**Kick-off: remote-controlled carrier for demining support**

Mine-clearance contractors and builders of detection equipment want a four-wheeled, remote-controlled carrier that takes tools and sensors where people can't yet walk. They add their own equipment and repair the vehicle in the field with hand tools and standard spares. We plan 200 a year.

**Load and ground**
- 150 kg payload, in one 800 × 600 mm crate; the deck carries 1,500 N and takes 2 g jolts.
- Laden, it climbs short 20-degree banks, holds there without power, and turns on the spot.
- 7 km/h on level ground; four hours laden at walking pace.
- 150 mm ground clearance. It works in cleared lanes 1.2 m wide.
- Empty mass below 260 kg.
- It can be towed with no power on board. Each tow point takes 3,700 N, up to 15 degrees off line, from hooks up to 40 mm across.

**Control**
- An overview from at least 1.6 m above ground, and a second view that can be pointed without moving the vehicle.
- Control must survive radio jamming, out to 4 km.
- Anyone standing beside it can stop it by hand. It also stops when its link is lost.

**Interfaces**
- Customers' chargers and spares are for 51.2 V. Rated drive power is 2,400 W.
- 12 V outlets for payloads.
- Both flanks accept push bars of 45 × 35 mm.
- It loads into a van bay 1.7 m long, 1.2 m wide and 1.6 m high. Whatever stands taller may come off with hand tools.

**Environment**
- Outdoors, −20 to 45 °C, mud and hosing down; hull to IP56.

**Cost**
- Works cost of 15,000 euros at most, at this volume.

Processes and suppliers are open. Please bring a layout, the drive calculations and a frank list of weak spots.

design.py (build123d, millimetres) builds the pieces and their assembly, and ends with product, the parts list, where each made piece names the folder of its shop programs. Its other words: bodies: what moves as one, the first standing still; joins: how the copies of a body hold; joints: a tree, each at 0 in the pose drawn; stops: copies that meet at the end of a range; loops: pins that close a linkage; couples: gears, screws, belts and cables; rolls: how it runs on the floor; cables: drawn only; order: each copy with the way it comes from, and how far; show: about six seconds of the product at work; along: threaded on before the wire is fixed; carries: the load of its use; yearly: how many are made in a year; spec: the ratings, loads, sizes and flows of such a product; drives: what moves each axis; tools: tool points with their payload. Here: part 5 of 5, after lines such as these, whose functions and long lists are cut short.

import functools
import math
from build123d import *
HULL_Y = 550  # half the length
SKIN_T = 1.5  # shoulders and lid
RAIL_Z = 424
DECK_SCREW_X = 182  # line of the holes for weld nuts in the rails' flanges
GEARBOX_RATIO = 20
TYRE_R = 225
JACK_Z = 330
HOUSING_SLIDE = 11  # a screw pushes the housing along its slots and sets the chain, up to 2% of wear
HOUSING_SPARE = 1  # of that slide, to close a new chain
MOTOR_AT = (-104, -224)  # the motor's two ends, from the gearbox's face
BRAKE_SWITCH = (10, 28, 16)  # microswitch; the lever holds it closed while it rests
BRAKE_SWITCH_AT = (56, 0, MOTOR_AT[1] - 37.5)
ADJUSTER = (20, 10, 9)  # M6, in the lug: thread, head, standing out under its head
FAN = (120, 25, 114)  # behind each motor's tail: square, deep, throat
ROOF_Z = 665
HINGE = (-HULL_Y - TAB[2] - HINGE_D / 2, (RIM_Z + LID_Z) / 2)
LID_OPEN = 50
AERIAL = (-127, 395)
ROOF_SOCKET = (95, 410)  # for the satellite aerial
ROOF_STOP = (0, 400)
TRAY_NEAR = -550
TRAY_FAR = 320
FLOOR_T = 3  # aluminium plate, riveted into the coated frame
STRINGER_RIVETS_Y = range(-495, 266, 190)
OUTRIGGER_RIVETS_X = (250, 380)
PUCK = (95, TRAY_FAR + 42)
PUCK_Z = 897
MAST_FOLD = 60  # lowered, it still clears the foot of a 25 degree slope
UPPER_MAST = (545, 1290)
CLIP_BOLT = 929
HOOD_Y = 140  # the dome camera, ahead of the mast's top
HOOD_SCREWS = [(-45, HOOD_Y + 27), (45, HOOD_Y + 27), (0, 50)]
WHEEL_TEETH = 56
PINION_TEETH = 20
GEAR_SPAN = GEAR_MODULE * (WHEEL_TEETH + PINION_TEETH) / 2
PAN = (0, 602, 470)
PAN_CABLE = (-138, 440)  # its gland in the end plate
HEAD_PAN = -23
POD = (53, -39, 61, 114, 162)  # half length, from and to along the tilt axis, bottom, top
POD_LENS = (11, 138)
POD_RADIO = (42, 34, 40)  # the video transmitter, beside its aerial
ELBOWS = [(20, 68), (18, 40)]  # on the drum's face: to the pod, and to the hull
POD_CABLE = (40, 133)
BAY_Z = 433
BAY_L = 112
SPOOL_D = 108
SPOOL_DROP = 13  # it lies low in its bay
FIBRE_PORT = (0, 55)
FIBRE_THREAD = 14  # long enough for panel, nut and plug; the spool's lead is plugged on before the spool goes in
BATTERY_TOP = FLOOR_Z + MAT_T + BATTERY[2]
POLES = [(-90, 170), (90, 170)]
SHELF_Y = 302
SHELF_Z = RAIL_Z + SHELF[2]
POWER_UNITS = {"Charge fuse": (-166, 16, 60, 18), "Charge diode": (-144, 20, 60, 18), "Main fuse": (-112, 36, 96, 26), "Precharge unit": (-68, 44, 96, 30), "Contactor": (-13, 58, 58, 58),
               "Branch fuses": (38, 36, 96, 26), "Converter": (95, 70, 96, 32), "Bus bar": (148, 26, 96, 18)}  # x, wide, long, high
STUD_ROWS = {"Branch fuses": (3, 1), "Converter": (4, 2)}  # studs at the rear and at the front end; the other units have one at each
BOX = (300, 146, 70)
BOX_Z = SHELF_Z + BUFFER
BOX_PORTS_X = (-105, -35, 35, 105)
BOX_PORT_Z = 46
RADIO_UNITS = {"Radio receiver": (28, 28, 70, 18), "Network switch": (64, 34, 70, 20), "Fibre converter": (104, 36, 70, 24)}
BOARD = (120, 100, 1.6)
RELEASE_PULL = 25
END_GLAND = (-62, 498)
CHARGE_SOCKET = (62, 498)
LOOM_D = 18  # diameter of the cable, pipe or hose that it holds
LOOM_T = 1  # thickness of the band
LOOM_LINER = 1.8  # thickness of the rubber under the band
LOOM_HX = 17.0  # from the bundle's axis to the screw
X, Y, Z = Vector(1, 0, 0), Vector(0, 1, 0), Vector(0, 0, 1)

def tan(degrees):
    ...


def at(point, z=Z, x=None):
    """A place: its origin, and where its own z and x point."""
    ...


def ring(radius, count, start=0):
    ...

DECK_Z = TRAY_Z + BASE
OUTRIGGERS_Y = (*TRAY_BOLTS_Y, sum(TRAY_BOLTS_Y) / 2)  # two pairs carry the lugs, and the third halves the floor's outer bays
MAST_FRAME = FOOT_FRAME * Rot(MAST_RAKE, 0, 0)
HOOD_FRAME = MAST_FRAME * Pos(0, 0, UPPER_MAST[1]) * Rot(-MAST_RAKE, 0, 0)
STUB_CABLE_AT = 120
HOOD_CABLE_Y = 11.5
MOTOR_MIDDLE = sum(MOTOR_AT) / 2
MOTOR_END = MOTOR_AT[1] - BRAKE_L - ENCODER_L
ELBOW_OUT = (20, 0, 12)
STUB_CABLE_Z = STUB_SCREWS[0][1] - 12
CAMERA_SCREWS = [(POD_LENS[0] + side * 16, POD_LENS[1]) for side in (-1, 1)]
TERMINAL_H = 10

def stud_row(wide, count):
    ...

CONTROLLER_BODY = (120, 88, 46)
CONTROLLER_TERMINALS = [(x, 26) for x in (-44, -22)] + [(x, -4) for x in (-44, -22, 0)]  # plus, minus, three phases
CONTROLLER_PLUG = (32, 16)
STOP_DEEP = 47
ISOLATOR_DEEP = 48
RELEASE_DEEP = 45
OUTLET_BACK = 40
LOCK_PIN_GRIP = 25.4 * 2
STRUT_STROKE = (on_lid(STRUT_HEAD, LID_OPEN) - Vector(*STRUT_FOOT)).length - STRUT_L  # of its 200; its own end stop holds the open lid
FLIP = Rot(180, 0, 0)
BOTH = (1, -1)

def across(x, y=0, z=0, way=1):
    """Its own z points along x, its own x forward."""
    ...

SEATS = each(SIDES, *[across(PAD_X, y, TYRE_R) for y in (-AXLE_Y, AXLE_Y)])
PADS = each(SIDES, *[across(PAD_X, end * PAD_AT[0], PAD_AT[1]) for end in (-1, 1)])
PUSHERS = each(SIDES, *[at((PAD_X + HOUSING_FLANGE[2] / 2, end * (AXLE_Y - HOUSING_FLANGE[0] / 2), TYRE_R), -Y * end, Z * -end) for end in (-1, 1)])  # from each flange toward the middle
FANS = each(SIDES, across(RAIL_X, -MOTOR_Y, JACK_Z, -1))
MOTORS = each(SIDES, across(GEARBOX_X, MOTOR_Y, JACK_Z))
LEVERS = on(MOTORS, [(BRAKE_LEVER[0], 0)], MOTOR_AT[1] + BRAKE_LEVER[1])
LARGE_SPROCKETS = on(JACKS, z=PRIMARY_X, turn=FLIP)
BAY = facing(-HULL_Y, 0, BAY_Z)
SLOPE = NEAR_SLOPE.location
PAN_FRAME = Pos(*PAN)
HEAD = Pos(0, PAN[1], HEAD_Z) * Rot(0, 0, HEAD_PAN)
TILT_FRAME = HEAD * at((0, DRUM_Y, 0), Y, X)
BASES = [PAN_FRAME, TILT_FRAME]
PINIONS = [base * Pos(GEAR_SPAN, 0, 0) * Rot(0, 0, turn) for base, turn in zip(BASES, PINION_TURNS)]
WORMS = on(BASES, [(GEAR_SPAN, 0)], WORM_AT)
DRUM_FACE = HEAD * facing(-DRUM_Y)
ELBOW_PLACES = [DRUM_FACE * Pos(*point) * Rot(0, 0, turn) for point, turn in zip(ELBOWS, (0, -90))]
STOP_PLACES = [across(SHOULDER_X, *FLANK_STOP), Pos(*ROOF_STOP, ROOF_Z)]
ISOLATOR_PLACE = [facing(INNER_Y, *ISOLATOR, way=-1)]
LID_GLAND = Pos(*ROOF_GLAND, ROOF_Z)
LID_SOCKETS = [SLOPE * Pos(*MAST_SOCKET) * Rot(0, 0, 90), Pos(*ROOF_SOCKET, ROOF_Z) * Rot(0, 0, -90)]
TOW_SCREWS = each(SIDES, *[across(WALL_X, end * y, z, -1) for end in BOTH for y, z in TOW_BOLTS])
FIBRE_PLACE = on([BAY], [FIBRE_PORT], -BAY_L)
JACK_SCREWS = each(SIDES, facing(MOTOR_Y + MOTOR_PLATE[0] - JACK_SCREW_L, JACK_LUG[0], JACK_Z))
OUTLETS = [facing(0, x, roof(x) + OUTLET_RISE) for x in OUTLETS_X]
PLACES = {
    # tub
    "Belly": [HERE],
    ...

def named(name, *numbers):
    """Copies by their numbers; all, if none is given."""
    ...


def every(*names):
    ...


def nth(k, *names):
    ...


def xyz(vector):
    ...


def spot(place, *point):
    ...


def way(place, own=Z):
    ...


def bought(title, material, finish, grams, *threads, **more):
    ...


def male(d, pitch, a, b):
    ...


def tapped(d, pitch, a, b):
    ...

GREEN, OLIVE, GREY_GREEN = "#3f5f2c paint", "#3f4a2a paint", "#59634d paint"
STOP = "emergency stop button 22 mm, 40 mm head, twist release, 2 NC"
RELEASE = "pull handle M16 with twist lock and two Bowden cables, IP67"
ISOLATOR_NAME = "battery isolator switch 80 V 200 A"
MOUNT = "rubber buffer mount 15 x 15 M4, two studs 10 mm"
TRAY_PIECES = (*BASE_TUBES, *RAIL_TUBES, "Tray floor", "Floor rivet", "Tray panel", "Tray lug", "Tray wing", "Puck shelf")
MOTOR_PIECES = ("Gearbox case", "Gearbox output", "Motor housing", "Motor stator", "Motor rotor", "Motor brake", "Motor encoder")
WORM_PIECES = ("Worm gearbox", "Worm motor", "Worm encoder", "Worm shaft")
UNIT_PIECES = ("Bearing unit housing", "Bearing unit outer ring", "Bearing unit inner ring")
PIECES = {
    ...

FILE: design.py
    "Pod gland": bought("cable gland M8 x 1.25 for cables of 2 to 4.5 mm, IP68", "pa6", "#2f6fd0 plastic", 1.5, male(8, 1.25, 0, -8)),
    "Cover grommet": bought("rubber grommet for a 12 mm hole, 12 x 8, 1.5 mm panel", "rubber", "black rubber", 0.9, flexible=True),
    "Buffer plate": bought(MOUNT, "zinc steel", "zinc steel", 2.9, male(4, 0.7, 0, -10)),
    "Buffer rubber": bought(MOUNT, "rubber, 55 shore a", "black", 2.4, flexible=True),
    "Board standoff": {"bought": "STANDOFF M3x8"},
    "Box nut": {"bought": "CLINCH M4"},
    "Controller stud": bought("weld stud M5 x 20, ISO 13918 PT, steel 4.8, copper plated", "mild steel S235", "copper plated steel", 2.6, male(5, 0.8, 2, 20)),
    "Deck pillar": bought("male-female hexagon standoff M4 x 20 + 6, 7 across flats, brass", "brass", "brass", 7, male(4, 0.7, 0, -6), tapped(4, 0.7, (0, 0, 20), (0, 0, 12))),
    "Drum pillar": bought("male-female hexagon standoff M5 x 70 + 6, 8 across flats, brass", "brass", "brass", 33, male(5, 0.8, 0, -6), tapped(5, 0.8, (0, 0, 70), (0, 0, 62))),
    "Battery": bought("LiFePO4 battery 51.2 V 50 Ah, 130 A peak, with protection (BMS) and thermistor", "abs", "dark grey plastic", 24000),
    "Main fuse": bought("fuse holder with MEGA fuse 125 A 70 V", "pa6", "black plastic", 120),
    "Charge fuse": bought("fuse holder with bolt-down fuse 20 A 70 V", "pa6", "black plastic", 30),
    "Charge diode": bought("ideal diode module 80 V 50 A", "aluminium", "black anodised", 35),
    "Branch fuses": bought("fuse block, three ways, 80 V: 3 A, 3 A and 10 A", "pa6", "black plastic", 90),
    "Precharge unit": bought("precharge relay 12 V with resistor 47 ohm 50 W", "aluminium", "gold anodised", 140),
    "Contactor": bought("sealed DC contactor 80 V 200 A, coil 12 V 4 W", "pa6", "black plastic", 380),
    "Converter": bought("DC converter 48 V to 12 V, two outputs of 10 A and 5 A, each current-limited and self-resetting", "aluminium", "aluminium", 330),
    "Bus bar": bought("bus bar 250 A with two M8 studs", "brass", "black plastic", 130),
    "Motor controller": bought("brushless motor controller 48 V, 30 A, 75 A peak, with CAN, enable input and low-side brake output", "aluminium", "black anodised", 850),
    "Radio receiver": bought("radio control receiver 12 V 1 W", "aluminium", "black anodised", 60),
    "Network switch": bought("Ethernet switch 12 V 2 W, five ports that pass 12 V on", "aluminium", "black anodised", 70),
    "Video transmitter": bought("digital video transmitter 5.8 GHz, 12 V 6 W, two Ethernet ports, SMA, IP67", "aluminium", "black anodised", 85, *[tapped(3, 0.5, (y - POD_LENS[0], 0, 0), (y - POD_LENS[0], 0, -7)) for y, _ in CAMERA_SCREWS]),
    "Fibre converter": bought("fibre-optic media converter 12 V 3 W, Ethernet and serial port", "aluminium", "grey paint", 90),
    "Fibre spool": bought("fibre-optic control spool 5 km, with two ears and an FC lead", "abs", "#4f5741 plastic", 900),
    "Stop button body": bought(STOP, "pa6", "black plastic", 14, male(22, 1.5, -13, -0.5)),
    "Stop button head": bought(STOP, "pa6", "red plastic", 14),
    "Stop button nut": bought(STOP, "pa6", "grey plastic", 4, tapped(22, 1.5, (0, 0, -8), (0, 0, -2))),
    "Stop button contacts": bought(STOP, "pa6", "grey plastic", 28),
    "Isolator": bought(ISOLATOR_NAME, "pa6", "black plastic", 190),
    "Isolator key": bought(ISOLATOR_NAME, "pa6", "red plastic", 14),
    "Release bush": bought(RELEASE, "zinc steel", "zinc steel", 60, male(16, 1.5, 0, -14)),
    "Release handle": bought(RELEASE, "pa6 on a steel rod", "black plastic", 32),
    "Sheath adjuster": bought("Bowden adjuster M6 x 20, for a 5 mm sheath", "zinc steel", "zinc steel", 7, male(6, 1, 0, -ADJUSTER[0])),
    "Charge socket": bought("charging socket M16, 63 V 20 A, with cap, IP67", "pa6", "black plastic", 18, male(16, 1.5, 0, -12)),
    "Outlet": bought("payload socket M20, 12 V 5 A, with cap and overmoulded lead, IP67 front and back", "pa6", "white plastic", 30, male(20, 1.5, 0, -15)),
    "Pointed aerial": bought("control aerial 868 MHz in a radome, flange mount", "glass fibre", OLIVE, 520),
    "Satellite aerial": bought("satellite navigation aerial, stud M16", "abs", "#6fa596 plastic", 110, male(16, 1.5, 0, -14)),
    "Stub aerial": bought("video aerial 5.8 GHz in a radome", "abs", "#7b8160 paint", 110),
    "Dome camera": bought("dome camera 12 V 3 W, Ethernet, IP66", "pc", "#1d231c plastic", 260),
    "Pod camera": bought("zoom camera 12 V 3 W, Ethernet, IP67", "aluminium", "black anodised", 120, *[tapped(3, 0.5, (y - POD_LENS[0], 0, 0), (y - POD_LENS[0], 0, -7)) for y, _ in CAMERA_SCREWS]),
}


# ---------------------------------------------------------------- bodies and joints
def wheel_body(k):
    return [*nth(k, "Axle", "Roller bearing inner ring", "Axle bearing inner ring", "Axle spacer", "Sprocket key", "Axle sprocket", "Axle circlip", "Hub key", "Wheel hub", "Hub washer", "Hub nut", "Rim", "Tyre"),
            *named("Wheel bolt", *range(4 * k - 3, 4 * k + 1))]


def of_unit(k, *names):
    """The share of the pan unit (1) or the tilt unit (2), or of the right (1) or left (2) drive."""
    return [copy for name in names for n in [len(PLACES[name]) // 2] for copy in named(name, *range(k * n - n + 1, k * n + 1))]


def hinge(name, on_body, place, span=None, **more):
    return {"name": name, "type": "hinge", "on": on_body, "moves": name, "at": spot(place), "axis": way(place), **({"range": span} if span else {}), **more}


def slide(name, on_body, place, span, **more):
    return {**hinge(name, on_body, place, span, **more), "type": "slide"}


SIDE_NAMES = {1: "right", 2: "left"}
WHEEL_NAMES = {1: "right rear wheel", 2: "right front wheel", 3: "left front wheel", 4: "left rear wheel"}
TURNING = ("Spindle", "Spindle bearing inner ring", "Gear wheel", "Gear wheel screw")
STANDING = ("Spindle housing", "Spindle housing screw", "Spindle bearing outer ring", "Spindle circlip", "Spindle seal", "Steady pin", "Deck pillar", "Motor deck", "Deck screw", "Worm gearbox", "Worm motor", "Worm encoder", "Worm screw")
MAST_PIECES = ("Mast stub", "Pivot boss", "Pivot bush", "Mast grommet", "Lower mast", "Upper mast", "Mast collar", "Collar bolt", "Mast spacer", "Mast bolt", "Hood bolt", "Cable clip", "Clip bolt", "Mast nut",
               "Camera hood", "Dome camera", "Dome screw", "Hood block", "Block washer", "Block screw", "Hood cap", "Hood screw")

BODIES = {
    "hull": ["Belly-1"],
    **{name: wheel_body(k) for k, name in WHEEL_NAMES.items()},
    **{f"{side} jackshaft": of_unit(k, "Jackshaft", "Bearing unit inner ring", "Bearing unit grub", "Jackshaft key", "Large sprocket", "Large bush", "Jackshaft bearing inner ring", "Double sprocket", "Jackshaft circlip") for k, side in SIDE_NAMES.items()},
    **{f"{side} gearbox": nth(k, "Gearbox output", "Motor key", "Motor sprocket", "Motor bush") for k, side in SIDE_NAMES.items()},
    **{f"{side} rotor": nth(k, "Motor rotor") for k, side in SIDE_NAMES.items()},
    "lid": [*every("Lid roof", "Lid side", "Lid near end", "Lid far end", "Lid corner right", "Lid corner left", "Lid bow", "Strut lug", "Saddle", "Lid ear", "Lid lug", "Outlet bracket", "Outlet", "Outlet nut", "Foot backing", "Aerial backing",
                   "Breather", "Breather nut", "Vent cowl", "Cowl screw", "Pointed aerial", "Aerial bolt", "Aerial nut", "Strut head pin", *TRAY_PIECES, "Satellite aerial", "Tray bolt", "Plug screw", "Tray shim", "Tray nut", "Lid socket", "Lid socket nut",
                   "Foot plate", "Left cheek", "Right cheek", "Foot screw, thread lock", "Pivot bolt", "Pivot nut", "Stop sleeve", "Stop bolt", "Stop nut"),
            *named("Lug gusset", 3, 4), *named("Hinge tab", 3, 4), *named("Hinge knuckle", 3, 4), "Gland-3", *named("Gland nut", 5, 6), *nth(2, "Stop button body", "Stop button nut", "Stop button contacts")],
    **{f"{side} hand screw": nth(k, "Hand screw") for k, side in SIDE_NAMES.items()},
    **{f"{side} spring rod": nth(k, "Gas spring rod") for k, side in SIDE_NAMES.items()},
    **{f"{side} spring tube": nth(k, "Gas spring tube") for k, side in SIDE_NAMES.items()},
    "mast": every(*MAST_PIECES),
    "lock pin": ["Lock pin-1"],
    "pan": [*of_unit(1, *TURNING), *of_unit(2, *STANDING), *named("Cross nut", 1, 2, 4),
            *every("Post hub", "Post", "Post bolt", "Neck bolt", "Neck", "Drum", "Drum back", "Drum pillar", "Drum gasket", "Drum cover", "Drum screw", "Elbow plug", "Elbow nut")],
    "tilt": [*of_unit(2, *TURNING), "Cross nut-3", *every("Spindle hub", "Arm bolt", "Tilt arm", "Pod", "Pod riser", "Pod screw", "Pod gland", "Pod gland nut", "Lens cap", "Blind cap", "Cap screw", "Pod camera", "Camera screw", "Video transmitter", "Transmitter screw", "Stub aerial", "Stub bolt", "Stub nut")],
    "pan pinion": nth(1, "Pinion", "Pinion screw", "Pinion bush", "Worm shaft"),
    "tilt pinion": nth(2, "Pinion", "Pinion screw", "Pinion bush", "Worm shaft"),
    "stop button": ["Stop button head-1"],
    "roof stop button": ["Stop button head-2"],
    "brake release": ["Release handle-1"],
    "isolator": ["Isolator key-1"],
}

UNSCREWED = 15 * 360
JOINTS = [
    *[hinge(name, "hull", across(SEATS[k - 1].position.X, SEATS[k - 1].position.Y, TYRE_R, -1)) for k, name in WHEEL_NAMES.items()],  # a positive turn rolls forward
    *[hinge(f"{side} {shaft}", "hull", at(places[k - 1].position, -X)) for k, side in SIDE_NAMES.items() for shaft, places in (("jackshaft", LARGE_SPROCKETS), ("gearbox", MOTORS), ("rotor", MOTORS))],
    *[{**hinge(f"{side} hand screw", "hull", PLACES["Hand screw"][k - 1], [0, UNSCREWED + 1440], comes_out=True), "type": "screw", "pitch": 1.25} for k, side in SIDE_NAMES.items()],
    hinge("lid", "hull", across(0, *HINGE), [0, LID_OPEN], after={f"{side} hand screw": UNSCREWED + 1440 for side in SIDE_NAMES.values()}, holds_by=["Gas spring rod-1", "Gas spring tube-1"]),
    *[hinge(f"{side} spring rod", "hull", at(PLACES["Gas spring rod"][k - 1].position, -X), [-1, 11]) for k, side in SIDE_NAMES.items()],
    *[slide(f"{side} spring tube", f"{side} spring rod", PLACES["Gas spring rod"][k - 1], [0, STRUT_STROKE]) for k, side in SIDE_NAMES.items()],
    slide("lock pin", "lid", PLACES["Lock pin"][0], [0, LOCK_PIN_GRIP + 10], loose=True),
    # Lowered and pinned, the mast passes under branches; for a van it is unplugged and comes off with its foot. The lid is opened with the mast raised and the tray empty.
    hinge("mast", "lid", MAST_FRAME * across(0), [0, MAST_FOLD], after={"lock pin": LOCK_PIN_GRIP + 10}, holds_by=["Lock pin-1", "Mast stub-1"]),
    hinge("pan", "hull", PAN_FRAME, [-170 - HEAD_PAN, 170 - HEAD_PAN]),
    hinge("tilt", "pan", TILT_FRAME, [-30, 60]),
    hinge("pan pinion", "hull", PINIONS[0]),
    hinge("tilt pinion", "pan", PINIONS[1]),
    *[slide(name, body, STOP_PLACES[k - 1] * FLIP, [0, 5], holds_by=nth(k, "Stop button head", "Stop button body")) for k, name, body in ((1, "stop button", "hull"), (2, "roof stop button", "lid"))],
    slide("brake release", "hull", PLACES["Release handle"][0], [0, RELEASE_PULL], holds_by=["Release handle-1", "Release bush-1"]),  # pulled and locked, it holds both brakes open for towing
    hinge("isolator", "hull", ISOLATOR_PLACE[0], [0, 90], holds_by=["Isolator key-1", "Isolator-1"]),
]

COUPLES = [couple for k, side in SIDE_NAMES.items() for rear, front in [(1, 2) if k == 1 else (4, 3)] for couple in (
    {"follows": f"{side} jackshaft", "drive": WHEEL_NAMES[rear], "between": [f"Double sprocket-{k}", f"Axle sprocket-{rear}"], "belt": f"Axle chain-{rear}"},
    {"follows": WHEEL_NAMES[front], "drive": f"{side} jackshaft", "between": [f"Axle sprocket-{front}", f"Double sprocket-{k}"], "belt": f"Axle chain-{front}"},
    {"follows": f"{side} gearbox", "drive": f"{side} jackshaft", "between": nth(k, "Motor sprocket", "Large sprocket"), "belt": f"Motor chain-{k}"},
    {"follows": f"{side} rotor", "drive": f"{side} gearbox", "ratio": GEARBOX_RATIO, "between": nth(k, "Motor rotor", "Gearbox output"), "unit": True})]
COUPLES += [{"follows": f"{axis} pinion", "drive": axis, "ratio": -WHEEL_TEETH / PINION_TEETH, "between": nth(k, "Pinion", "Gear wheel")} for k, axis in ((1, "pan"), (2, "tilt"))]


# ---------------------------------------------------------------- joins
def joined(how, name, *others):
    """Each copy of name to its partner: one copy for all, a list of them, or the like-numbered copies of another piece."""
    mine = named(name) if isinstance(name, str) else name
    partners = [other if isinstance(other, list) else named(other) if other in PLACES else [other] for other in others]
    return [[copy, theirs[k * len(theirs) // len(mine)], how] for theirs in partners for k, copy in enumerate(mine)]


def weld(name, *others):
    return joined("weld", name, *others)


SHOULDERS = every("Button shoulder", "Shoulder")

# Hull seams, and the bend reliefs at their corners, are welded tight; those outside are ground smooth.
# Axle and jackshaft housings, tow eyes, bay flange, pan bracket, isolator, mast foot, aerial and cowl are bedded in a sealant that stays soft; it isn't drawn
JOINS = [
    *weld("Side wall", "Belly-1", "Near end plate-1", "Far end plate-1", SHOULDERS, "Upper band", "Lower band", "Strut clevis"),
    *weld("Bearing pad", "Inner rail"),
    *weld(every("Near end plate", "Far end plate", "Inner rail", "Battery fence", "Drain boss"), "Belly-1"),
    *weld(SHOULDERS, "Near end plate-1", "Far end plate-1", "Side socket", "Tub lug"),
    *weld("Cross tube", "Side wall-1", "Side wall-2", "Inner rail-1", "Inner rail-2"),
    *weld("Jack lug", "Inner rail"),
    *weld("Sheath lug", named("Cross tube", 1, 2)),
    *weld("Pan stay", "Cross tube-3", "Far end plate-1"),
    *weld("Rail nut", "Inner rail"),
    *weld("Guard ledge", "Side wall"),
    *weld("Lid rest", every("Near end plate", "Far end plate")),
    *weld("Lug gusset", every("Tub lug", "Lid lug"), SHOULDERS + named("Lid side")),
    *weld("Aerial backing", "Lid roof"),
    *weld("Case plate", "Upper band", "Lower band"),
    *weld("Upper band", "Lower band"),
    *[join for name in ("Axle pad", "Axle lug", "Jackshaft pad") for join in weld(name, "Case plate")],
    *weld("Tray nut", 2 * named("Saddle")),
    *weld("Hinge tab", ["Near end plate-1", "Lid near end-1"], "Hinge knuckle"),
    *weld("Controller stud", "Far end plate-1"),
    *weld("Bay tube", "Bay flange", "Bay floor"),
    *weld(every("Lid near end", "Lid far end", "Lid bow", "Saddle"), "Lid roof-1", "Lid side-1", "Lid side-2"),
    *weld("Lid side", "Lid roof-1", "Lid corner right", named("Lid corner left", 2, 1), "Lid ear", "Lid lug"),
    *weld("Outlet bracket", "Lid side-2"),
    *weld("Lid corner right", ["Lid far end-1", "Lid near end-1"]),
    *weld("Lid corner left", ["Lid far end-1", "Lid near end-1"]),
    *weld("Strut lug", "Lid bow-1"),
    *weld("Foot backing", "Lid near end-1"),
    *weld("Stringer", "Base near middle-1", "Base near outer", "Base far-1"),
    *weld("Base corner", "Base near outer", "Base side"),
    *weld("Base side", "Base far-1"),
    *weld("Outrigger", len(OUTRIGGERS_Y) * named("Stringer"), len(OUTRIGGERS_Y) * named("Base side")),
    *weld(named("Outrigger", 1, 2, 3, 4), named("Tray lug", 1, 3, 2, 4)),
    *weld("Tall post", [*named("Stringer"), "Base far-1", "Base far-1"], "Crest rail"),
    *weld("Short post", 2 * named("Base side"), 2 * named("Side rail")),
    *weld("Sloping rail", "Crest rail", every("Corner rail", "Far rail")),
    *weld("Side rail", "Corner rail", "Far rail"),
    *weld(every("Tray panel", "Tray wing", "Grab bar"), ["Base far-1"] * 3 + named("Base side")),
    *weld(every("Tray panel", "Puck shelf"), "Crest rail-2"),
    *weld(every("Left cheek", "Right cheek"), "Foot plate-1"),
    *weld("Pivot boss", "Mast stub"),
    *weld("Drum", "Neck", "Drum back"),
    *weld("Tilt arm", "Spindle hub"),
    # Floor and frame are coated apart. The floor is bedded, and its rivets are set wet, in a sealant that stays soft and keeps water from between the two metals; it isn't drawn
    *joined("stake", "Floor rivet", "Tray floor-1", [tube for name, row in (("Stringer", STRINGER_RIVETS_Y), ("Outrigger", OUTRIGGER_RIVETS_X)) for tube in named(name) for _ in row]),
    *joined("press", "Axle bearing inner ring", "Axle"),
    *joined("press", "Axle bearing outer ring", "Axle housing"),  # the aluminium housings are warmed first, so that no force passes the balls
    *joined("press", "Roller bearing inner ring", "Axle"),
    *joined("press", "Roller bearing outer ring", "Axle housing"),  # packed with grease, as is half the room between the two bearings
    *joined("press", "Axle seal", "Axle housing"),
    *joined("press", "Axle sprocket", "Axle"),
    *joined("press", "Double sprocket", "Jackshaft"),
    *joined("press", "Jackshaft bearing inner ring", "Jackshaft"),
    *joined("press", "Jackshaft bearing outer ring", "Jackshaft housing"),
    *joined("press", "Jackshaft cap", "Jackshaft housing"),
    *joined("clamp", "Large bush", "Jackshaft"),
    *joined("clamp", "Motor bush", "Gearbox output"),
    *joined("press", "Spool nut", "Bay floor"),
    *joined("press", "Spindle bearing inner ring", "Spindle"),
    *joined("press", "Spindle bearing outer ring", "Spindle housing"),
    *joined("press", "Spindle seal", "Spindle housing"),
    *joined("press", "Steady pin", every("Pan bracket", "Drum back")),
    *joined("press", "Pinion bush", "Pinion"),
    *joined("press", "Pivot bush", "Pivot boss-1"),
    *joined("press", every("Board standoff", "Box nut", "Radio nut"), "Electronics box-1"),
    *joined("snap", "Box grommet", "Electronics box-1"),
    *joined("glue", "Lid gasket", "Near end plate-1", "Far end plate-1", *SHOULDERS),
    *joined("glue", "Strap pad", "Battery strap"),
    *joined("glue", "Battery mat", "Belly"),
    *joined("glue", "Drum gasket", "Drum cover"),
    *joined("snap", "Cover grommet", "Pan cover"),
    *joined("snap", "Mast grommet", "Mast stub"),
]


# ---------------------------------------------------------------- order of assembly
OVERHEAD = Z * 320


def put(what, source, travel, *then):
    """It comes from source, so far; then lists the further moves of its way, outward."""
    what = [copy for name in ([what] if isinstance(what, str) else what) for copy in (named(name) if name in PLACES else [name])]
    source = Vector(source).normalized()
    return {"put": what, "path": [xyz(move) for move in (source * travel, *then)]} if then else {"put": what, "from": xyz(source), "travel": travel}


def fit(name, travel, *numbers, own=Z, with_it=(), then=()):
    """These copies, each along its own z: one step for those that come the same way."""
    steps = {}
    for k in numbers or range(1, len(PLACES[name]) + 1):
        steps.setdefault((tuple(way(PLACES[name][k - 1], own)), k * bool(with_it)), []).extend(nth(k, name, *with_it))
    return [put(together, source, travel, *then) for (source, _), together in steps.items()]


def share(k, name, travel, **more):
    return fit(name, travel, *[int(copy.split("-")[1]) for copy in of_unit(k, name)], **more)


def first(copy):
    return {"put": [copy] if isinstance(copy, str) else copy}


def group(name, *steps):
    return {"group": name, "steps": list(steps)}


def bolted(bolt, nut, travel):
    return [*fit(bolt, travel), *fit(nut, 25)]


def outward(k):
    return X if k == 1 else -X


def bearings(kind, k, travel):
    """The two bearings of a shaft, pressed on from its two ends."""
    return [step for n, own in ((2 * k - 1, -Z), (2 * k, Z)) for step in fit(f"{kind} bearing inner ring", travel, n, own=own, with_it=[f"{kind} bearing outer ring"])]


def axle_steps(k):
    out = outward((k + 1) // 2)
    return [group(f"axle {k}", first(f"Axle-{k}"), *fit("Roller bearing inner ring", 100, k, own=-Z, with_it=["Roller bearing outer ring"]),
                  *fit("Axle bearing inner ring", 100, k, with_it=["Axle bearing outer ring"]), *fit("Hub key", 40, k)),
            group(f"cartridge {k}", first(f"Axle housing-{k}"), put(f"@axle {k}", out, 160), *fit("Housing circlip", 70, k), put(f"Axle seal-{k}", out, 70), put(f"Axle spacer-{k}", -out, 60),
                  *fit("Sprocket key", 60, k), put(f"Axle sprocket-{k}", -out, 50), put(f"Axle circlip-{k}", -out, 20)),
            put(f"@cartridge {k}", PADS[k - 1].position - SEATS[k - 1].position, HOUSING_SLIDE / 2 - HOUSING_SPARE, out * 175)]


def drive_steps(k):
    out = outward(k)
    return [put(nth(k, *UNIT_PIECES), -out, 50, OVERHEAD), *share(k, "Bearing unit bolt", 50, then=[OVERHEAD]),
            group(f"jackshaft {k}", first(f"Jackshaft-{k}"), *fit("Jackshaft bearing inner ring", 40, k, with_it=["Jackshaft bearing outer ring"]), put(f"Jackshaft circlip-{k}", out, 20)),
            group(f"jackshaft cartridge {k}", first(f"Jackshaft housing-{k}"), put(f"@jackshaft {k}", out, 240), *fit("Jackshaft housing circlip", 30, k),
                  *fit("Jackshaft key", 60, 2 * k), put(f"Double sprocket-{k}", -out, 200), *fit("Jackshaft key", 60, 2 * k - 1), *fit("Jackshaft cap", 20, k)),
            put(nth(k, "Large sprocket", "Large bush"), Z, 300), put(f"@jackshaft cartridge {k}", out, 280), *share(k, "Jackshaft housing screw", 110), *share(k, "Bearing unit grub", 40),
            group(f"gearmotor {k}", first(nth(k, *MOTOR_PIECES)), put(f"Motor plate-{k}", out, 90), *share(k, "Gearbox screw", 60), *fit("Motor key", 60, k), put(nth(k, "Motor sprocket", "Motor bush"), out, 45)),
            put(f"@gearmotor {k}", -out, 70, OVERHEAD)]


def stop_steps(k, *then):
    return [*fit("Stop button body", 60, k, with_it=["Stop button head"]), *[step for name in ("Stop button nut", "Stop button contacts") for step in fit(name, 30, k, own=-Z, then=then)]]


def rotator_groups(k):
    out = Vector(way(BASES[k - 1]))
    return [group(f"spindle {k}", first(f"Spindle-{k}"), *bearings("Spindle", k, 70)),
            group(f"bearing block {k}", first(f"Spindle housing-{k}"), put(f"@spindle {k}", out, 90), *fit("Spindle circlip", 60, k), put(f"Spindle seal-{k}", out, 60)),
            group(f"pinion {k}", first(f"Pinion-{k}"), *fit("Pinion bush", 15, k)),
            group(f"worm drive {k}", first(nth(k, *WORM_PIECES)), put(f"Motor deck-{k}", out, 25), *share(k, "Worm screw", 25), put(f"@pinion {k}", out, 25), *fit("Pinion screw", 60, k))]


def rotator_steps(k):
    out = Vector(way(BASES[k - 1]))
    return [*fit("Steady pin", 20, k), put(f"@bearing block {k}", out, 30), *share(k, "Spindle housing screw", 100), put(f"Gear wheel-{k}", -out, 100), *fit("Gear wheel screw", 20, k, then=[out * -90]),
            *share(k, "Deck pillar", 100), put(f"@worm drive {k}", -out, 100), *share(k, "Deck screw", 80)]


TUB_STEPS = [
    first("Belly-1"), put("Drain boss", -Z, 30), put("Side wall-1", X, 30), put("Side wall-2", -X, 30), put(named("Cross tube", 1, 2), Z, 300), put("Sheath lug", Z, 300), put("Battery fence", Z, 300),
    *[step for k in SIDE_NAMES for step in (group(f"rail {k}", first(f"Inner rail-{k}"), *share(k, "Rail nut", 20)), put(f"@rail {k}", Z, 300))],
    *fit("Jack lug", 60, own=-X), put(named("Cross tube", 3, 4), Z, 100), *fit("Bearing pad", 45, then=[OVERHEAD]), put("Guard ledge", Z, 250), put("Strut clevis", Z, 100), put("Near end plate", -Y, 60), put("Pan stay", Y, 60), put("Far end plate", Y, 60),
    *[put(copy, outward(k), 150) for pair in (*map(named, ("Lower band", "Upper band", "Case plate")), SHOULDERS, named("Side socket"), named("Tub lug")) for k, copy in enumerate(pair, 1)],
    *fit("Axle pad", 120), *fit("Axle lug", 120, own=Y), *fit("Jackshaft pad", 120),
    *[put(f"Lug gusset-{k}", outward(k), 60) for k in SIDE_NAMES], put("Lid rest", Z, 20), *fit("Hinge tab", 30, 1, 2), put(named("Hinge knuckle", 1, 2), -Y, 30), *fit("Controller stud", 40),
]
LID_STEPS = [
    first("Lid roof-1"), *fit("Lid side", 30), put("Lid bow-1", -Y, 200), put("Lid bow-2", Y, 300), put("Lid near end", -Y, 150), put("Lid far end", Y, 150),
    *[put(f"Lid corner {hand}-{k}", (x * end, end, 0), 120) for hand, x in (("right", 1), ("left", -1)) for k, end in ((1, 1), (2, -1))],
    put("Strut lug", Y, 30), *fit("Foot backing", 20, own=-Z), put("Aerial backing", -Z, 20), *[step for k in (1, 2) for step in (group(f"saddle {k}", first(f"Saddle-{k}"), *fit("Tray nut", 20, k, k + 2)), put(f"@saddle {k}", Z, 120))],
    put("Outlet bracket", Z, 150), *[put(f"{name}-{k}", outward(k), 150) for name in ("Lid ear", "Lid lug") for k in SIDE_NAMES],
    *[put(f"Lug gusset-{k + 2}", outward(k), 60) for k in SIDE_NAMES], *fit("Hinge tab", 30, 3, 4), put(named("Hinge knuckle", 3, 4), -Y, 30),
    *fit("Gland", 40, 3), *fit("Gland nut", 20, 5), *bolted("Lid socket", "Lid socket nut", 40), *stop_steps(2), *fit("Outlet", 50), *fit("Outlet nut", 50), *bolted("Breather", "Breather nut", 60), put("Vent cowl", Z, 60), *fit("Cowl screw", 30),
    put("Pointed aerial", Z, 30), *bolted("Aerial bolt", "Aerial nut", 30),
    *[put(nth(k, "Gas spring rod", "Gas spring tube"), -Z, 100) for k in SIDE_NAMES], *fit("Strut head pin", 30, then=[-OVERHEAD]),
]
TRAY_STEPS = [
    first("Base far-1"), *[put(name, Z, 40) for name in ("Stringer", "Base near middle", "Base near outer", "Base corner", "Base side", "Outrigger", "Tall post", "Short post")],
    *[put(name, Z, 100) for name in ("Side rail", "Far rail", "Corner rail", "Sloping rail", "Crest rail")], put("Tray panel", Y, 30), put("Puck shelf", Y, 30), put("Tray lug", -Z, 30), put("Tray wing", -Z, 30),
    put("Grab bar-1", X, 30), put("Grab bar-2", -X, 30), put("Tray floor", Z, 200), *fit("Floor rivet", 30), put("Satellite aerial", Z, 30), *fit("Gland nut", 20, 6), *fit("Plug screw", 30),
]
UP_MAST, MAST_AHEAD = way(MAST_FRAME), way(MAST_FRAME, Y)
MAST_STEPS = [
    group("mast camera", first("Camera hood-1"), put("Hood block", -Z, 30), *fit("Block washer", 80), *fit("Block screw", 80), *fit("Dome camera", 120), *fit("Dome screw", 60), *fit("Hood cap", 40), *fit("Hood screw", 80)),
    group("mast foot", first("Foot plate-1"), *[put(name, way(SLOPE), 30) for name in ("Left cheek", "Right cheek")]),
    group("mast", first("Mast stub-1"), *fit("Pivot boss", 50), *fit("Pivot bush", 20), *fit("Mast grommet", 20), put(named("Mast spacer", 1, 2), UP_MAST, 90),
          put("Lower mast", Vector(MAST_AHEAD) * -1, 60), put("Upper mast", MAST_AHEAD, 60), put(named("Mast spacer", 3, 4), MAST_AHEAD, 40),
          put("Mast collar", Vector(MAST_AHEAD) * -1, 50), put("@mast camera", UP_MAST, 80), put("Cable clip", MAST_AHEAD, 40),
          *[step for name in ("Mast bolt", "Collar bolt", "Hood bolt", "Clip bolt") for step in fit(name, 80)], *fit("Mast nut", 15)),
]
HEAD_STEPS = [
    *rotator_groups(1), group("rotator 1", first("Pan bracket-1"), *rotator_steps(1)), *rotator_groups(2),
    group("pod", first("Pod-1"), *fit("Pod gland", 20), *fit("Pod gland nut", 12, then=[Vector(way(HEAD, X)) * 40]), put("Stub aerial", way(HEAD, -Y), 20), *fit("Stub bolt", 60),
          *[step for k, side in ((1, -1), (2, 1)) for step in fit("Stub nut", 12, k, then=[Vector(way(HEAD, X)) * 40 * side])],
          group("pod camera", first("Lens cap-1"), *fit("Pod camera", 20, own=-Z), *fit("Camera screw", 20)), put("@pod camera", way(HEAD, -X), 70),
          group("pod radio", first("Blind cap-1"), *fit("Video transmitter", 20, own=-Z), *fit("Transmitter screw", 20)), put("@pod radio", way(HEAD, X), 70), *fit("Cap screw", 30)),
    group("arm", first("Tilt arm-1"), put("Spindle hub", way(HEAD, -Y), 60), put("Pod riser", Z, 30), put("@pod", Z, 30), *fit("Pod screw", 30)),
    group("drum cover", first("Drum cover-1"), *fit("Drum gasket", 20, own=-Z), *bolted("Elbow plug", "Elbow nut", 30)),
    group("head", first("Drum-1"), put("Neck", -Z, 30), put("Drum back", way(TILT_FRAME), 30), *rotator_steps(2), *fit("Drum pillar", 90), put("@drum cover", way(DRUM_FACE), 40), *fit("Drum screw", 30),
          put("@arm", way(TILT_FRAME), 240), *fit("Arm bolt", 70), *fit("Cross nut", 20, 3)),
]
BOX_STEPS = [
    first("Electronics box-1"), put("Board standoff", -Z, 20), *fit("Box nut", 20), *fit("Radio nut", 20), *fit("Box grommet", 20), put(named("Buffer plate") + named("Buffer rubber"), -Z, 30), *fit("Buffer nut", 80, 5, 6, 7, 8),
    put("Box shelf", -Z, 30), *fit("Buffer nut", 20, 1, 2, 3, 4), put(["Vehicle board", *RADIO_UNITS], Z, 80), *fit("Board screw", 80), *fit("Radio screw", 80), put("Box cover", Z, 20), *fit("Box screw", 20),
]
ORDER = [
    *TUB_STEPS, *fit("Drain ring", 20), *fit("Drain plug", 30), *[put(f"Tow eye-{k}", outward(1 if k in (1, 4) else 2), 150) for k in range(1, 5)],
    *[put(f"Tow bolt-{k}", way(place), 35, Y * math.copysign(20, -place.position.Y), OVERHEAD) for k, place in enumerate(TOW_SCREWS, 1)], *fit("Tow nut", 25),
    *fit("Heat spreader", 30), *fit("Motor controller", 30), *fit("Controller nut", 25),
    *stop_steps(1, -X * 100, OVERHEAD), *fit("Release bush", 60, with_it=["Release handle"]), *fit("Gland nut", 55, 4),
    put("Isolator", -Y, 50, OVERHEAD), *fit("Isolator key", 50), *bolted("Isolator bolt", "Isolator nut", 30), *fit("Charge socket", 30), *fit("Gland", 30, 1, 2), *fit("Gland nut", 20, 1, 2, 3),
    *fit("Fan", 40, then=[OVERHEAD]), *fit("Fan screw", 40, then=[OVERHEAD]), *drive_steps(1), *drive_steps(2), *fit("Plate washer", 45, then=[OVERHEAD]), *fit("Plate bolt", 60, then=[OVERHEAD]), *fit("Plate nut", 20),
    *[step for k in SIDE_NAMES for step in (group(f"jack screw {k}", first(f"Jack screw-{k}"), *fit("Jack nut", 45, k, own=-Z)), put(f"@jack screw {k}", way(JACK_SCREWS[k - 1]), 45, outward(k) * -30, OVERHEAD))],
    *[step for k in SIDE_NAMES for step in (group(f"adjuster {k}", first(f"Sheath adjuster-{k}"), *fit("Adjuster nut", 25, k, own=-Z)), put(f"@adjuster {k}", outward(k), 25, OVERHEAD))],
    *[step for k in WHEEL_NAMES for step in axle_steps(k)], *fit("Housing washer", 130), *fit("Housing screw", 130),
    *[step for k in WHEEL_NAMES for step in (group(f"tension screw {k}", first(f"Tension screw-{k}"), *fit("Tension nut", 45, k, own=-Z)), put(f"@tension screw {k}", way(PUSHERS[k - 1]), 45, outward((k + 1) // 2) * 150))],
    *[{"put": [copy], "in_place": "threaded"} for copy in every("Axle chain", "Motor chain")],  # each is closed by its joining link
    *[put(of_unit(k, name), outward(k), 90) for name in ("Case gasket", "Case washer", "Case cover") for k in SIDE_NAMES], *fit("Case screw, thread lock", 90),
    *fit("Wheel hub", 80), *fit("Hub washer", 40), *fit("Hub nut", 40),
    group("spool bay", first("Bay flange-1"), put("Bay tube", Y, 20), put("Bay floor", Y, 20), *bolted("Fibre adapter", "Adapter nut", 130), *fit("Spool nut", 20)),
    put("@spool bay", -Y, 140), *fit("Bay bolt", 30), *[put(f"Bay nut-{k}", Y, 45, X * math.copysign(110, place.position.X + 1), OVERHEAD) for k, place in enumerate(PLACES["Bay nut"], 1)],
    *HEAD_STEPS, group("pan cover", first("Pan cover-1"), *fit("Cover grommet", 20)), group("pan unit", first("@rotator 1"), put("@pan cover", -Z, 100), *fit("Pan cover screw", 90)), put("@pan unit", Y, 60), *fit("Bracket bolt", 45, then=[OVERHEAD]), *fit("Bracket nut", 25),
    put("Battery mat", Z, 320), put("Battery", Z, 320), *[step for k in SIDE_NAMES for step in (group(f"strap {k}", first(f"Battery strap-{k}"), put(f"Strap pad-{k}", -Z, 20)), put(f"@strap {k}", Z, 140))], *fit("Strap screw, thread lock", 140),
    put("Chain guard", Z, 300), *fit("Loom band", 140, with_it=["Loom liner"]), *fit("Loom screw, thread lock", 140),
    group("power shelf", first("Power shelf-1"), put(list(POWER_UNITS), Z, 20), *fit("Power unit screw, thread lock", 70)), put("@power shelf", Z, 140), group("electronics", *BOX_STEPS), put("@electronics", Z, 140), *fit("Shelf screw, thread lock", 140),
    put("Lid gasket", Z, 20), group("lid", *LID_STEPS), put("@lid", Z, 140), *bolted("Hinge pin", "Hinge nut", 100), *fit("Strut seal", 20), *fit("Strut foot pin", 45), *fit("Hand screw", 30),
    group("tray", *TRAY_STEPS), put("@tray", Z, 200), *[put(f"Tray shim-{k}", -Z, 32, outward((k + 1) // 2) * 200) for k in range(1, 5)], *fit("Tray bolt", 30),
    *MAST_STEPS, put("@mast foot", way(SLOPE), 30), *fit("Foot screw, thread lock", 160), put("Stop sleeve", Vector(MAST_AHEAD) * -1, 100), *bolted("Stop bolt", "Stop nut", 80), put("@mast", Vector(MAST_AHEAD) * -1, 100),
    *fit("Pivot bolt", 90), *fit("Pivot shim", 25), *fit("Pivot nut", 25), *fit("Lock pin", 70),
    put("Post hub", Z, 50), put("Post", Z, 110), *fit("Post bolt", 70), *fit("Cross nut", 20, 1, 2), put("@head", Z, 60), *fit("Neck bolt", 80), *fit("Cross nut", 20, 4),
    *fit("Rim", 130, with_it=["Tyre"]), *fit("Wheel bolt", 50), *fit("Fibre spool", 140), *fit("Spool bolt", 130),
]


# ---------------------------------------------------------------- cables
def cable(d, *route, finish="black rubber"):
    """A route of corners, rounded to four diameters; a name says on which body the following ones lie."""
    corners, body = [], "hull"
    for item in route:
        body, corners = (item, corners) if isinstance(item, str) else (body, [*corners, (body, Vector(item))])
    runs = [b - a for (_, a), (_, b) in zip(corners, corners[1:])]
    needs = [0, *[4 * d * tan(u.get_angle(v) / 2) for u, v in zip(runs, runs[1:])], 0]
    room = [min(1, 0.98 * run.length / (a + b + 1e-9)) for run, a, b in zip(runs, needs, needs[1:])]
    through = [(*corners[0], runs[0])]
    for k, (body, corner) in enumerate(corners[1:-1], 1):
        reach = needs[k] * min(room[k - 1], room[k])
        through += [(body, corner + run.normalized() * side * reach, run) for side, run in ((-1, runs[k - 1]), (1, runs[k]))]
    return {"d": d, "finish": finish, "through": [[body, xyz(point), xyz(run.normalized())] for body, point, run in (*through, (*corners[-1], runs[-1]))]}


def rise(point, z):
    return [Vector(point), Vector(*list(point)[:2], z)]


def stud(name, end, number=0):
    """end: -1 the rear row, 1 the front one; its studs count from the left."""
    x, wide, long, high = POWER_UNITS[name]
    return Vector(x + stud_row(wide, STUD_ROWS.get(name, (1, 1))[end > 0])[number], SHELF_Y + end * (long / 2 - 12), SHELF_Z + high + TERMINAL_H)


def bridge(d, a, b, z, **more):
    return cable(d, *rise(a, z), *rise(b, z)[::-1], **more)


def from_front(terminal, z, y=445):
    """Into a terminal on the far end plate, from above."""
    x, _, low = terminal
    return [(x, y, z), (x, y, low), terminal]


def controller(k, point):
    return spot(PLACES["Motor controller"][k - 1], *point, CONTROLLER_BODY[2] + 6)


def on_board(x, y):
    return spot(PLACES["Vehicle board"][0], x, y, BOARD[2])


def on_unit(name, y=0):
    return spot(PLACES[name][0], 0, y, RADIO_UNITS[name][3])


def out_of_box(start, port, dx, dz):
    """Up from a plug, and through a grommet to the free room over the battery."""
    x, z, wall = BOX_PORTS_X[port] + dx, BOX_Z + BOX_PORT_Z + dz, BOX[1] / 2 - SHELF_Y
    return [*rise(start, z), *[(x, wall - 22, z)] * (abs(x - start[0]) > 0.1), (x, wall + 45, z)]


def through_clips(side, lane):
    """Forward beside the battery, through the two clips of the left (-1) or the right (1) loom."""
    x, z, _ = Vector(side * (DECK_SCREW_X - LOOM_HX), RAIL_Z + SKIN_T + LOOM_T + LOOM_LINER + LOOM_D / 2) + Vector(*[(0, 0), *ring(6.3, 8)][lane])
    return [(x, -80, z), (x, 80, z)]


def in_loom(start, port, dx, dz, lane, z, side=-1, y=225):
    """Out of the box, through a loom, and up to z ahead of it."""
    *inside, (u, v, w) = out_of_box(start, port, dx, dz)
    clips = through_clips(side, lane)
    return [*inside, (u, v, w), (clips[0][0], v + 30, w), *clips, (clips[0][0], y, z)]


def back_to_the_lid(lane, z, x):
    """From z ahead of the right loom, back through it, over the box and across to the lid in a loop along the hinge."""
    clips = through_clips(1, lane)[::-1]
    u = clips[0][0]
    return [(u, 170, z), *clips, (u, -170, 542), (u, -495, 542), "lid", (x, -495, 575)]


def second_core(number, z):
    """The return of a twin cable leaves it for the converter's next stud."""
    return cable(3, (stud("Converter", -1, number).X, 232, z), (stud("Converter", -1, number + 1).X, 248, z), *rise(stud("Converter", -1, number + 1), z)[::-1])


def to_flank_stop(k):
    """Into one of the four terminals of the right shoulder's stop button."""
    return [spot(STOP_PLACES[0], *FLANK_TERMINALS[k], -STOP_DEEP - reach) for reach in (45, 0)]


def into_trunk(start):
    """A lead that joins the head's trunk inside the box."""
    *_, (x, y, z), _ = out_of_box(on_board(31, 41), 1, 4, -4)
    return cable(3, *rise(start, z), (x, y, z))


def over_the_hinge(start, port, dx, dz, x):
    """Back over the box, and across to the lid in a loop along the hinge."""
    *inside, (u, v, w) = out_of_box(start, port, dx, dz)
    return [*inside, (u, v, w), (u, v, 542), (u, -495, 542), "lid", (x, -495, 575)]


def to_pan_unit(dz, z):
    """Through the end plate's gland, and round to the pan cover's grommet."""
    x, low = PAN_CABLE[0], PAN_CABLE[1] + dz
    return [(x, 400, z), *from_front((x, PAN[1], low), z, 480 + 3 * dz)]


def motor_run(k, lane, z):
    """From a motor to the front: the left one's cables run beside the battery."""
    return [(-150 - 7 * lane, -228, z), (-150 - 7 * lane, 345, z), (-150 - 7 * lane, 385, 378)] if k == 2 else [(None, 345, z), (None, 385, 378)]


def to_controller(d, k, lane, z, terminal, *start, **more):
    x = Vector(start[-1]).X
    run = [(x if u is None else u, v, w) for u, v, w in motor_run(k, lane, z)]
    return cable(d, *start, *run, (run[-1][0], 428, 378), (terminal[0], 452, terminal[2]), terminal, **more)


RED, ORANGE, YELLOW = "red rubber", "orange rubber", "yellow rubber"
POLE_TOPS = [Vector(x, y, BATTERY_TOP + 4 + TERMINAL_H) for x, y in POLES]
ISOLATOR_STUDS = [spot(ISOLATOR_PLACE[0], side * 13, 0, -ISOLATOR_DEEP - TERMINAL_H) for side in BOTH]
MAST_TOP = UPPER_MAST[1]
CLIP = spot(PLACES["Cable clip"][0], -11, 0, 5)
FLANK_TERMINALS = [(x, y) for x in (-5, 5) for y in (-12, 12)]
BRAKE_AT = MOTOR_AT[1] - 28
SPLICE = spot(OUTLETS[1], 0, 0, -85)

# Rails. 51.2 V, 60 A steady and 130 A peak: battery, 125 A fuse, isolator, contactor, two motor controllers; back over the bus bar. All leads behind that fuse alone are 16 mm2 or more.
# The branch fuses, behind the isolator, guard the thin leads: 3 A to the precharge unit, 3 A to the brakes, 10 A to the converter.
# The charge socket, for a charger of 15 A, has a 20 A fuse and a diode, so its contacts are dead. All studs wear rubber boots, which aren't drawn
# 12 V, 10 A: the converter's first output, to the vehicle board, which draws 7.3 A at most. 12 V, 5 A: its second, limited by itself, to the three payload sockets. 3.3 V, 0.1 A: on the board.
# Each controller feeds its motor's three phases (75 A peak), reads its Hall encoder and thermistor, and switches its brake's return; the board commands both over CAN.
# The two stop buttons lie in series. Their first contacts feed the coils of contactor and precharge relay, both controllers' enable inputs and the pan and tilt bridges.
# Their second contacts feed both brake coils, so the brakes close whatever the controllers do. When the link is lost, the board ramps the wheels down, and drops the coils after half a second.
# Each brake's release microswitch (10 A) lies in series with those first contacts, on a twin lead: nothing drives while a brake is held open by hand.
# The board's two bridges drive the pan and tilt motors (2.4 A at most), and its inputs read their encoders. It feeds receiver, network switch, fibre converter, satellite aerial, both fans and the two coils through resettable fuses.
# Both cameras, the video transmitter and the fibre converter meet in the network switch: pictures and zoom commands go by radio or by fibre. The transmitter sits in the pod, on 60 mm of coax to its aerial.
# The head's trunk and its two plugs have 12 poles of 1.5 A: two for each lead of the tilt motor, two for its encoder, 12 V, ground, and two Ethernet pairs.
# The pan unit's two leads pass one gland, in an insert with two holes; the gland is drawn with one
CABLES = [
    bridge(8, POLE_TOPS[0], stud("Main fuse", -1), 500, finish=RED),
    cable(8, *rise(stud("Main fuse", 1), 545), *from_front(ISOLATOR_STUDS[0], 545), finish=RED),
    cable(8, *rise(stud("Contactor", 1), 555), *from_front(ISOLATOR_STUDS[1], 555), finish=RED),
    bridge(8, POLE_TOPS[1], stud("Bus bar", -1), 495),
    *[cable(7, *rise(stud("Contactor", -1), 530), *from_front(controller(k, CONTROLLER_TERMINALS[0]), 530), finish=RED) for k in SIDE_NAMES],
    *[cable(7, *rise(stud("Bus bar", 1), 515), *from_front(controller(k, CONTROLLER_TERMINALS[1]), 515, 455)) for k in SIDE_NAMES],
    bridge(7, stud("Contactor", 1), stud("Branch fuses", 1), 525, finish=RED),
    bridge(3, stud("Branch fuses", -1, 0), stud("Precharge unit", 1), 508, finish=RED),
    bridge(7, stud("Precharge unit", -1), stud("Contactor", -1), 525, finish=RED),
    bridge(3, stud("Branch fuses", -1, 2), stud("Converter", 1, 0), 490, finish=RED),
    bridge(3, stud("Bus bar", 1), stud("Converter", 1, 1), 490),
    bridge(7, stud("Main fuse", 1), stud("Charge fuse", 1), 495, finish=RED),
    bridge(4, stud("Charge fuse", -1), stud("Charge diode", -1), 475, finish=RED),
    *[cable(4, *rise(stud(name, 1), 535), *from_front((CHARGE_SOCKET[0] + dx, HULL_Y - 12, CHARGE_SOCKET[1]), 535, 490), finish=finish) for name, dx, finish in (("Charge diode", -3, RED), ("Bus bar", 3, "black rubber"))],
    *[to_controller(6, k, lane, JACK_Z + 63, controller(k, CONTROLLER_TERMINALS[2 + lane]), (x, y + 22, JACK_Z + 63), *[(x, -228, JACK_Z + 63)] * (k - 1), finish=ORANGE)
      for k in SIDE_NAMES for lane in range(3) for x, y, _ in [spot(MOTORS[k - 1], 0, 0, MOTOR_MIDDLE + 14 * (lane - 1))]],
    *[to_controller(4, k, lane, 410, controller(k, (CONTROLLER_PLUG[0] + 10 * lane, CONTROLLER_PLUG[1])), *rise(spot(MOTORS[k - 1], 0, radius, z), 410))
      for k in SIDE_NAMES for lane, radius, z in ((0, 30, MOTOR_END + 10), (1, 51.5, BRAKE_AT))],
    cable(5, *in_loom(on_board(-43, 41), 0, 0, 6, 3, 510), (stud("Converter", -1).X, 225, 510), *rise(stud("Converter", -1), 510)[::-1], finish=RED),
    *[second_core(number, 510) for number in (0, 2)],
    cable(4, *in_loom(on_board(-14, 41), 3, -4, 4, 1, 488, 1, 150), *to_flank_stop(0)),
    cable(5, *to_flank_stop(1)[::-1], *back_to_the_lid(3, 512, ROOF_STOP[0]), (ROOF_STOP[0], -400, 590), (*ROOF_STOP, 590), (*ROOF_STOP, ROOF_Z - STOP_DEEP)),
    cable(3, *rise(stud("Branch fuses", -1, 1), 520), (POWER_UNITS["Branch fuses"][0], 195, 520), *to_flank_stop(3), finish=RED),
    *[cable(3, *to_flank_stop(2)[::-1], (155, 190, 488), (155, 190, 405), (155, y - end * 39, 405), (x, y - end * 39, 405), (x, y - end * 39, z), finish=RED)
      for end, motor in zip(BOTH, MOTORS) for x, y, z in [spot(motor, 0, 33.6, BRAKE_AT)]],
    *[cable(5, *[spot(PLACES["Release bush"][0], 0, 0, -RELEASE_DEEP - reach) for reach in (0, 45)], *route, *[spot(adjuster, 0, 0, z) for z in (90, ADJUSTER[1] / 2)])
      for adjuster, route in zip(PLACES["Sheath adjuster"], ([(110, 435, JACK_Z)], [(150, 432, 380), (150, 360, 380), (150, 330, 398), (150, -290, 398), (150, -370, JACK_Z), (150, -470, JACK_Z), (-110, -470, JACK_Z)]))],
    *[cable(1.5, spot(adjuster, 0, 0, ADJUSTER[1] / 2), spot(lever, 0, 0, 7), finish="stainless steel") for adjuster, lever in zip(PLACES["Sheath adjuster"], LEVERS)],

    *[cable(4, *to_flank_stop(0)[::-1], (160, 178, 488), (160, 178, 415), (160, y, 415), (x, y, 415), (x, y, z))
      for motor in MOTORS for x, y, z in [spot(motor * Pos(*BRAKE_SWITCH_AT), 0, BRAKE_SWITCH[1] / 2, 0)]],
    cable(3, *in_loom(on_board(-35, -42), 0, 6, 1, 5, 450, y=150), (-155, 190, 450), (-155, 190, 380), spot(FANS[1], FAN[0] / 2 + 15, -45, 12), spot(FANS[1], FAN[0] / 2, -45, 12)),
    cable(3, *out_of_box(on_board(-35, -42), 3, 4, -4), (160, -170, 470), (160, -170, 380), spot(FANS[0], FAN[0] / 2 + 15, -45, 12), spot(FANS[0], FAN[0] / 2, -45, 12)),
    cable(4, *in_loom(on_board(-14, -42), 0, -4, -4, 1, 470), (POWER_UNITS["Contactor"][0], 225, 470), (POWER_UNITS["Contactor"][0], SHELF_Y - 29, 470)),
    cable(4, *in_loom(on_board(6, -42), 0, 2, -5, 8, 448), (POWER_UNITS["Precharge unit"][0], 225, 448), (POWER_UNITS["Precharge unit"][0], SHELF_Y - 48, 448)),
    *[cable(4, *in_loom(on_board(52, 23 - 3 * k), 1, 8 * k - 12, 5, 2 * k, 525), *from_front(controller(k, (CONTROLLER_PLUG[0] - 12, CONTROLLER_PLUG[1])), 525, 462)) for k in SIDE_NAMES],
    cable(3, *in_loom(on_board(8, 41), 1, -4, -3, 7, 510), *to_pan_unit(-1.7, 510), (GEAR_SPAN - 92, PAN[1], PAN_CABLE[1] - 1.7)),
    cable(3, *in_loom(on_board(-52, -8), 1, -7, 1, 6, 520), *to_pan_unit(2.2, 520), (-68, PAN[1], PAN_CABLE[1] + 2.2), spot(WORMS[0], -106, -28, -15), spot(WORMS[0], -60, -28, -37), spot(WORMS[0], 0, -28, -37), spot(WORMS[0], 0, -13, -37)),
    into_trunk(on_board(-52, -22)),
    into_trunk(on_unit("Network switch", -5)),
    cable(7, *in_loom(on_board(31, 41), 1, 4, -4, 0, 535), (END_GLAND[0], 400, 535), (END_GLAND[0], 470, END_GLAND[1]), (END_GLAND[0], 612, END_GLAND[1]), (END_GLAND[0], 612, 560), (-130, 612, 600), (-130, 612, 680),
          "pan", spot(HEAD, -14, -25, -290), spot(HEAD, -14, -25, -190), spot(HEAD, -12, -37, -135), spot(DRUM_FACE, -10, -85, 7), spot(DRUM_FACE, 16, -20, 10), spot(ELBOW_PLACES[1], *ELBOW_OUT)),
    cable(3, "pan", *[spot(DRUM_FACE, *p) for p in ((*ELBOWS[1], -9), (*ELBOWS[1], -33), (-64, 48, -33), (-76, 0, -33), (-56.4, 0, -33))]),
    cable(2, "pan", *[spot(DRUM_FACE, *p) for p in ((*ELBOWS[1], -9), (*ELBOWS[1], -26), (GEAR_SPAN, 34, -26), (GEAR_SPAN, 26, -13), (GEAR_SPAN, 13, -13))]),
    cable(3, "pan", *[spot(DRUM_FACE, *p) for p in ((*ELBOWS[1], -9), (*ELBOWS[1], -26), (*ELBOWS[0], -26), (*ELBOWS[0], -9))]),
    cable(4, "pan", spot(ELBOW_PLACES[0], *ELBOW_OUT), spot(DRUM_FACE, 62, ELBOWS[0][1], 12), spot(DRUM_FACE, 70, 80, 45), "tilt", spot(HEAD, POD_CABLE[0] + 10, POD[1] - 55, POD_CABLE[1]),
          spot(HEAD, POD_CABLE[0], POD[1] - 20, POD_CABLE[1]), spot(HEAD, POD_CABLE[0], POD_LENS[0] - POD_RADIO[0] / 2, POD_CABLE[1]), finish="#1b3a80 rubber"),
    cable(3, "tilt", spot(PLACES["Video transmitter"][0], 0, 0, -POD_RADIO[2]), spot(PLACES["Pod camera"][0], 0, 0, -44)),
    cable(2, "tilt", spot(HEAD, 0, POD[1], STUB_CABLE_Z), *[spot(PLACES["Video transmitter"][0], -14, 0, -POD_RADIO[2] - reach) for reach in (13, 6)]),
    *[bridge(3, on_board(*plug), on_unit(name, -20), BOX_Z + 55) for name, plug in zip(RADIO_UNITS, ((52, -10), (-28, 41), (52, -26)))],
    bridge(4, on_unit("Network switch", 24), on_unit("Fibre converter", 2), BOX_Z + 55),
    cable(2, *out_of_box(on_unit("Fibre converter", 20), 3, 4, 4)[:-1], (109, -205, 492), (109, -205, 528), (0, -402, 528), (0, -402, BAY_Z + FIBRE_PORT[1]), spot(FIBRE_PLACE[0], 0, 0, -FIBRE_THREAD), finish=YELLOW),
    cable(2, spot(FIBRE_PLACE[0], 0, 0, 10), spot(FIBRE_PLACE[0], 0, 0, 30), spot(BAY, 0, SPOOL_D / 2 - SPOOL_DROP, 30 - BAY_L)),
    cable(4, *over_the_hinge(on_unit("Radio receiver", 10), 2, -4, 4, AERIAL[0]), (AERIAL[0], -400, 615), (*AERIAL, 615), (*AERIAL, ROOF_Z - 14)),
    cable(5, *over_the_hinge(on_board(52, 5), 2, 4, 4, 170), (170, -400, 615), (*ROOF_SOCKET, 615), spot(LID_SOCKETS[1], 0, 0, -9)),
    cable(5, "lid", spot(LID_SOCKETS[1], *ELBOW_OUT), (*PUCK, ROOF_Z + ELBOW_OUT[2]), (*PUCK, PUCK_Z - 14)),
    cable(5, *rise(stud("Converter", -1, 2), 510), (stud("Converter", -1, 2).X, 205, 510), *back_to_the_lid(5, 495, -160), (-160, -300, 590), spot(LID_GLAND, 0, 0, -65), spot(LID_GLAND, 0, 0, 48),
          spot(LID_GLAND, -50, 0, 48), spot(OUTLETS[1], 0, 0, -115), spot(OUTLETS[1], 0, 0, -OUTLET_BACK)),
    *[cable(4, "lid", SPLICE, spot(outlet, 0, 0, -OUTLET_BACK - 25), spot(outlet, 0, 0, -OUTLET_BACK)) for outlet in OUTLETS[::2]],  # from a moulded splice
    cable(5, *out_of_box(on_unit("Network switch", 10), 3, -3, -3), (102, -184, 535), (170, -440, 535), "lid", spot(LID_SOCKETS[0], 0, 0, -45), spot(LID_SOCKETS[0], 0, 0, -9)),
    cable(5, "lid", spot(LID_SOCKETS[0], *ELBOW_OUT), spot(LID_SOCKETS[0], 70, 0, ELBOW_OUT[2]), (20, -468, 692), (-14, -505, 690), (-6, -566, 686),
          "mast", spot(MAST_FRAME, 0, 48, STUB_CABLE_AT), spot(MAST_FRAME, 0, -8, STUB_CABLE_AT), spot(MAST_FRAME, 0, -8, STUB_CABLE_AT + 45), spot(MAST_FRAME, 0, 10.5, STUB_CABLE_AT + 95), spot(MAST_FRAME, 0, 10.5, CLIP_BOLT - 70), Vector(CLIP) - Vector(UP_MAST) * 15, Vector(CLIP) + Vector(UP_MAST) * 15,
          spot(MAST_FRAME, 0, HOOD_CABLE_Y, CLIP_BOLT + 70), spot(MAST_FRAME, 0, HOOD_CABLE_Y, MAST_TOP + 36),
          spot(HOOD_FRAME, 14, HOOD_SCREWS[2][1], 38), spot(HOOD_FRAME, 0, HOOD_Y - 36, 32)),
]

product = {
    "name": "Remote-controlled four-wheel carrier for demining support",
    "yearly": 200,
    "pieces": PIECES,
    "bodies": BODIES,
    "joins": JOINS,
    "joints": JOINTS,
    "stops": [{"joint": "mast", "at": end, "between": ["Mast stub-1", "Stop sleeve-1"]} for end in (0, MAST_FOLD)],
    "loops": [{"between": [f"{side} spring tube", "lid"], "at": spot(PLACES["Gas spring tube"][k - 1]), "axis": [1, 0, 0]} for k, side in SIDE_NAMES.items()],
    "couples": COUPLES,
    "rolls": {"along": [0, 1, 0], "wheels": [[name, f"Tyre-{k}"] for k, name in WHEEL_NAMES.items()]},
    # The peak is for turning: the board's tilt sensor holds the two sides' joint pull under what would lift the front wheels.
    # Each side's motor drives both of its wheels, and the ratings are for the pair; they stand with the rear wheel
    "drives": [*[{"joint": f"{side} rear wheel", "by": nth(k, "Motor stator", "Motor rotor"), "rated": 114, "peak": 285, "speed": 600, "brake": True} for k, side in SIDE_NAMES.items()],
               *[{"joint": axis, "by": nth(k, "Worm gearbox", "Worm shaft"), "rated": 4.5, "peak": 9, "speed": 50, "brake": True} for k, axis in ((1, "pan"), (2, "tilt"))]],  # pan and tilt have no brake but their self-locking worms
    "tools": [{"on": "Tray floor-1", "at": [0, (TRAY_NEAR + TRAY_FAR) / 2, DECK_Z + FLOOR_T], "payload_kg": 150}],
    "carries": [{"on": ["Tray floor-1"], "newtons": 1500}],
    "cables": CABLES,
    "order": ORDER,
    "show": [{"move": {"roll": 900}, "seconds": 2}, {"move": {"pan": -110, "tilt": 40}, "seconds": 1.5}, {"move": {"pan": 100, "tilt": -20}, "seconds": 2}, {"move": {"roll": 0, "pan": 0, "tilt": 0}, "seconds": 2}],
    # The watts are the two motors' rating. The four hours are laden, at walking pace on a field, where it draws 620 W; at full speed there the battery lasts two.
    "spec": {"grams": 200000, "volts": 51.2, "watts": 2400, "run_hours": 4, "ip": 56, "use": "vehicle, outdoor", "celsius": [-20, 45],
             "loads": [{"joint": "right rear wheel", "newton_metres": 285}, {"on": "Tow eye-1", "newtons": 3700, "way": [0, 1, 0]}]},
}
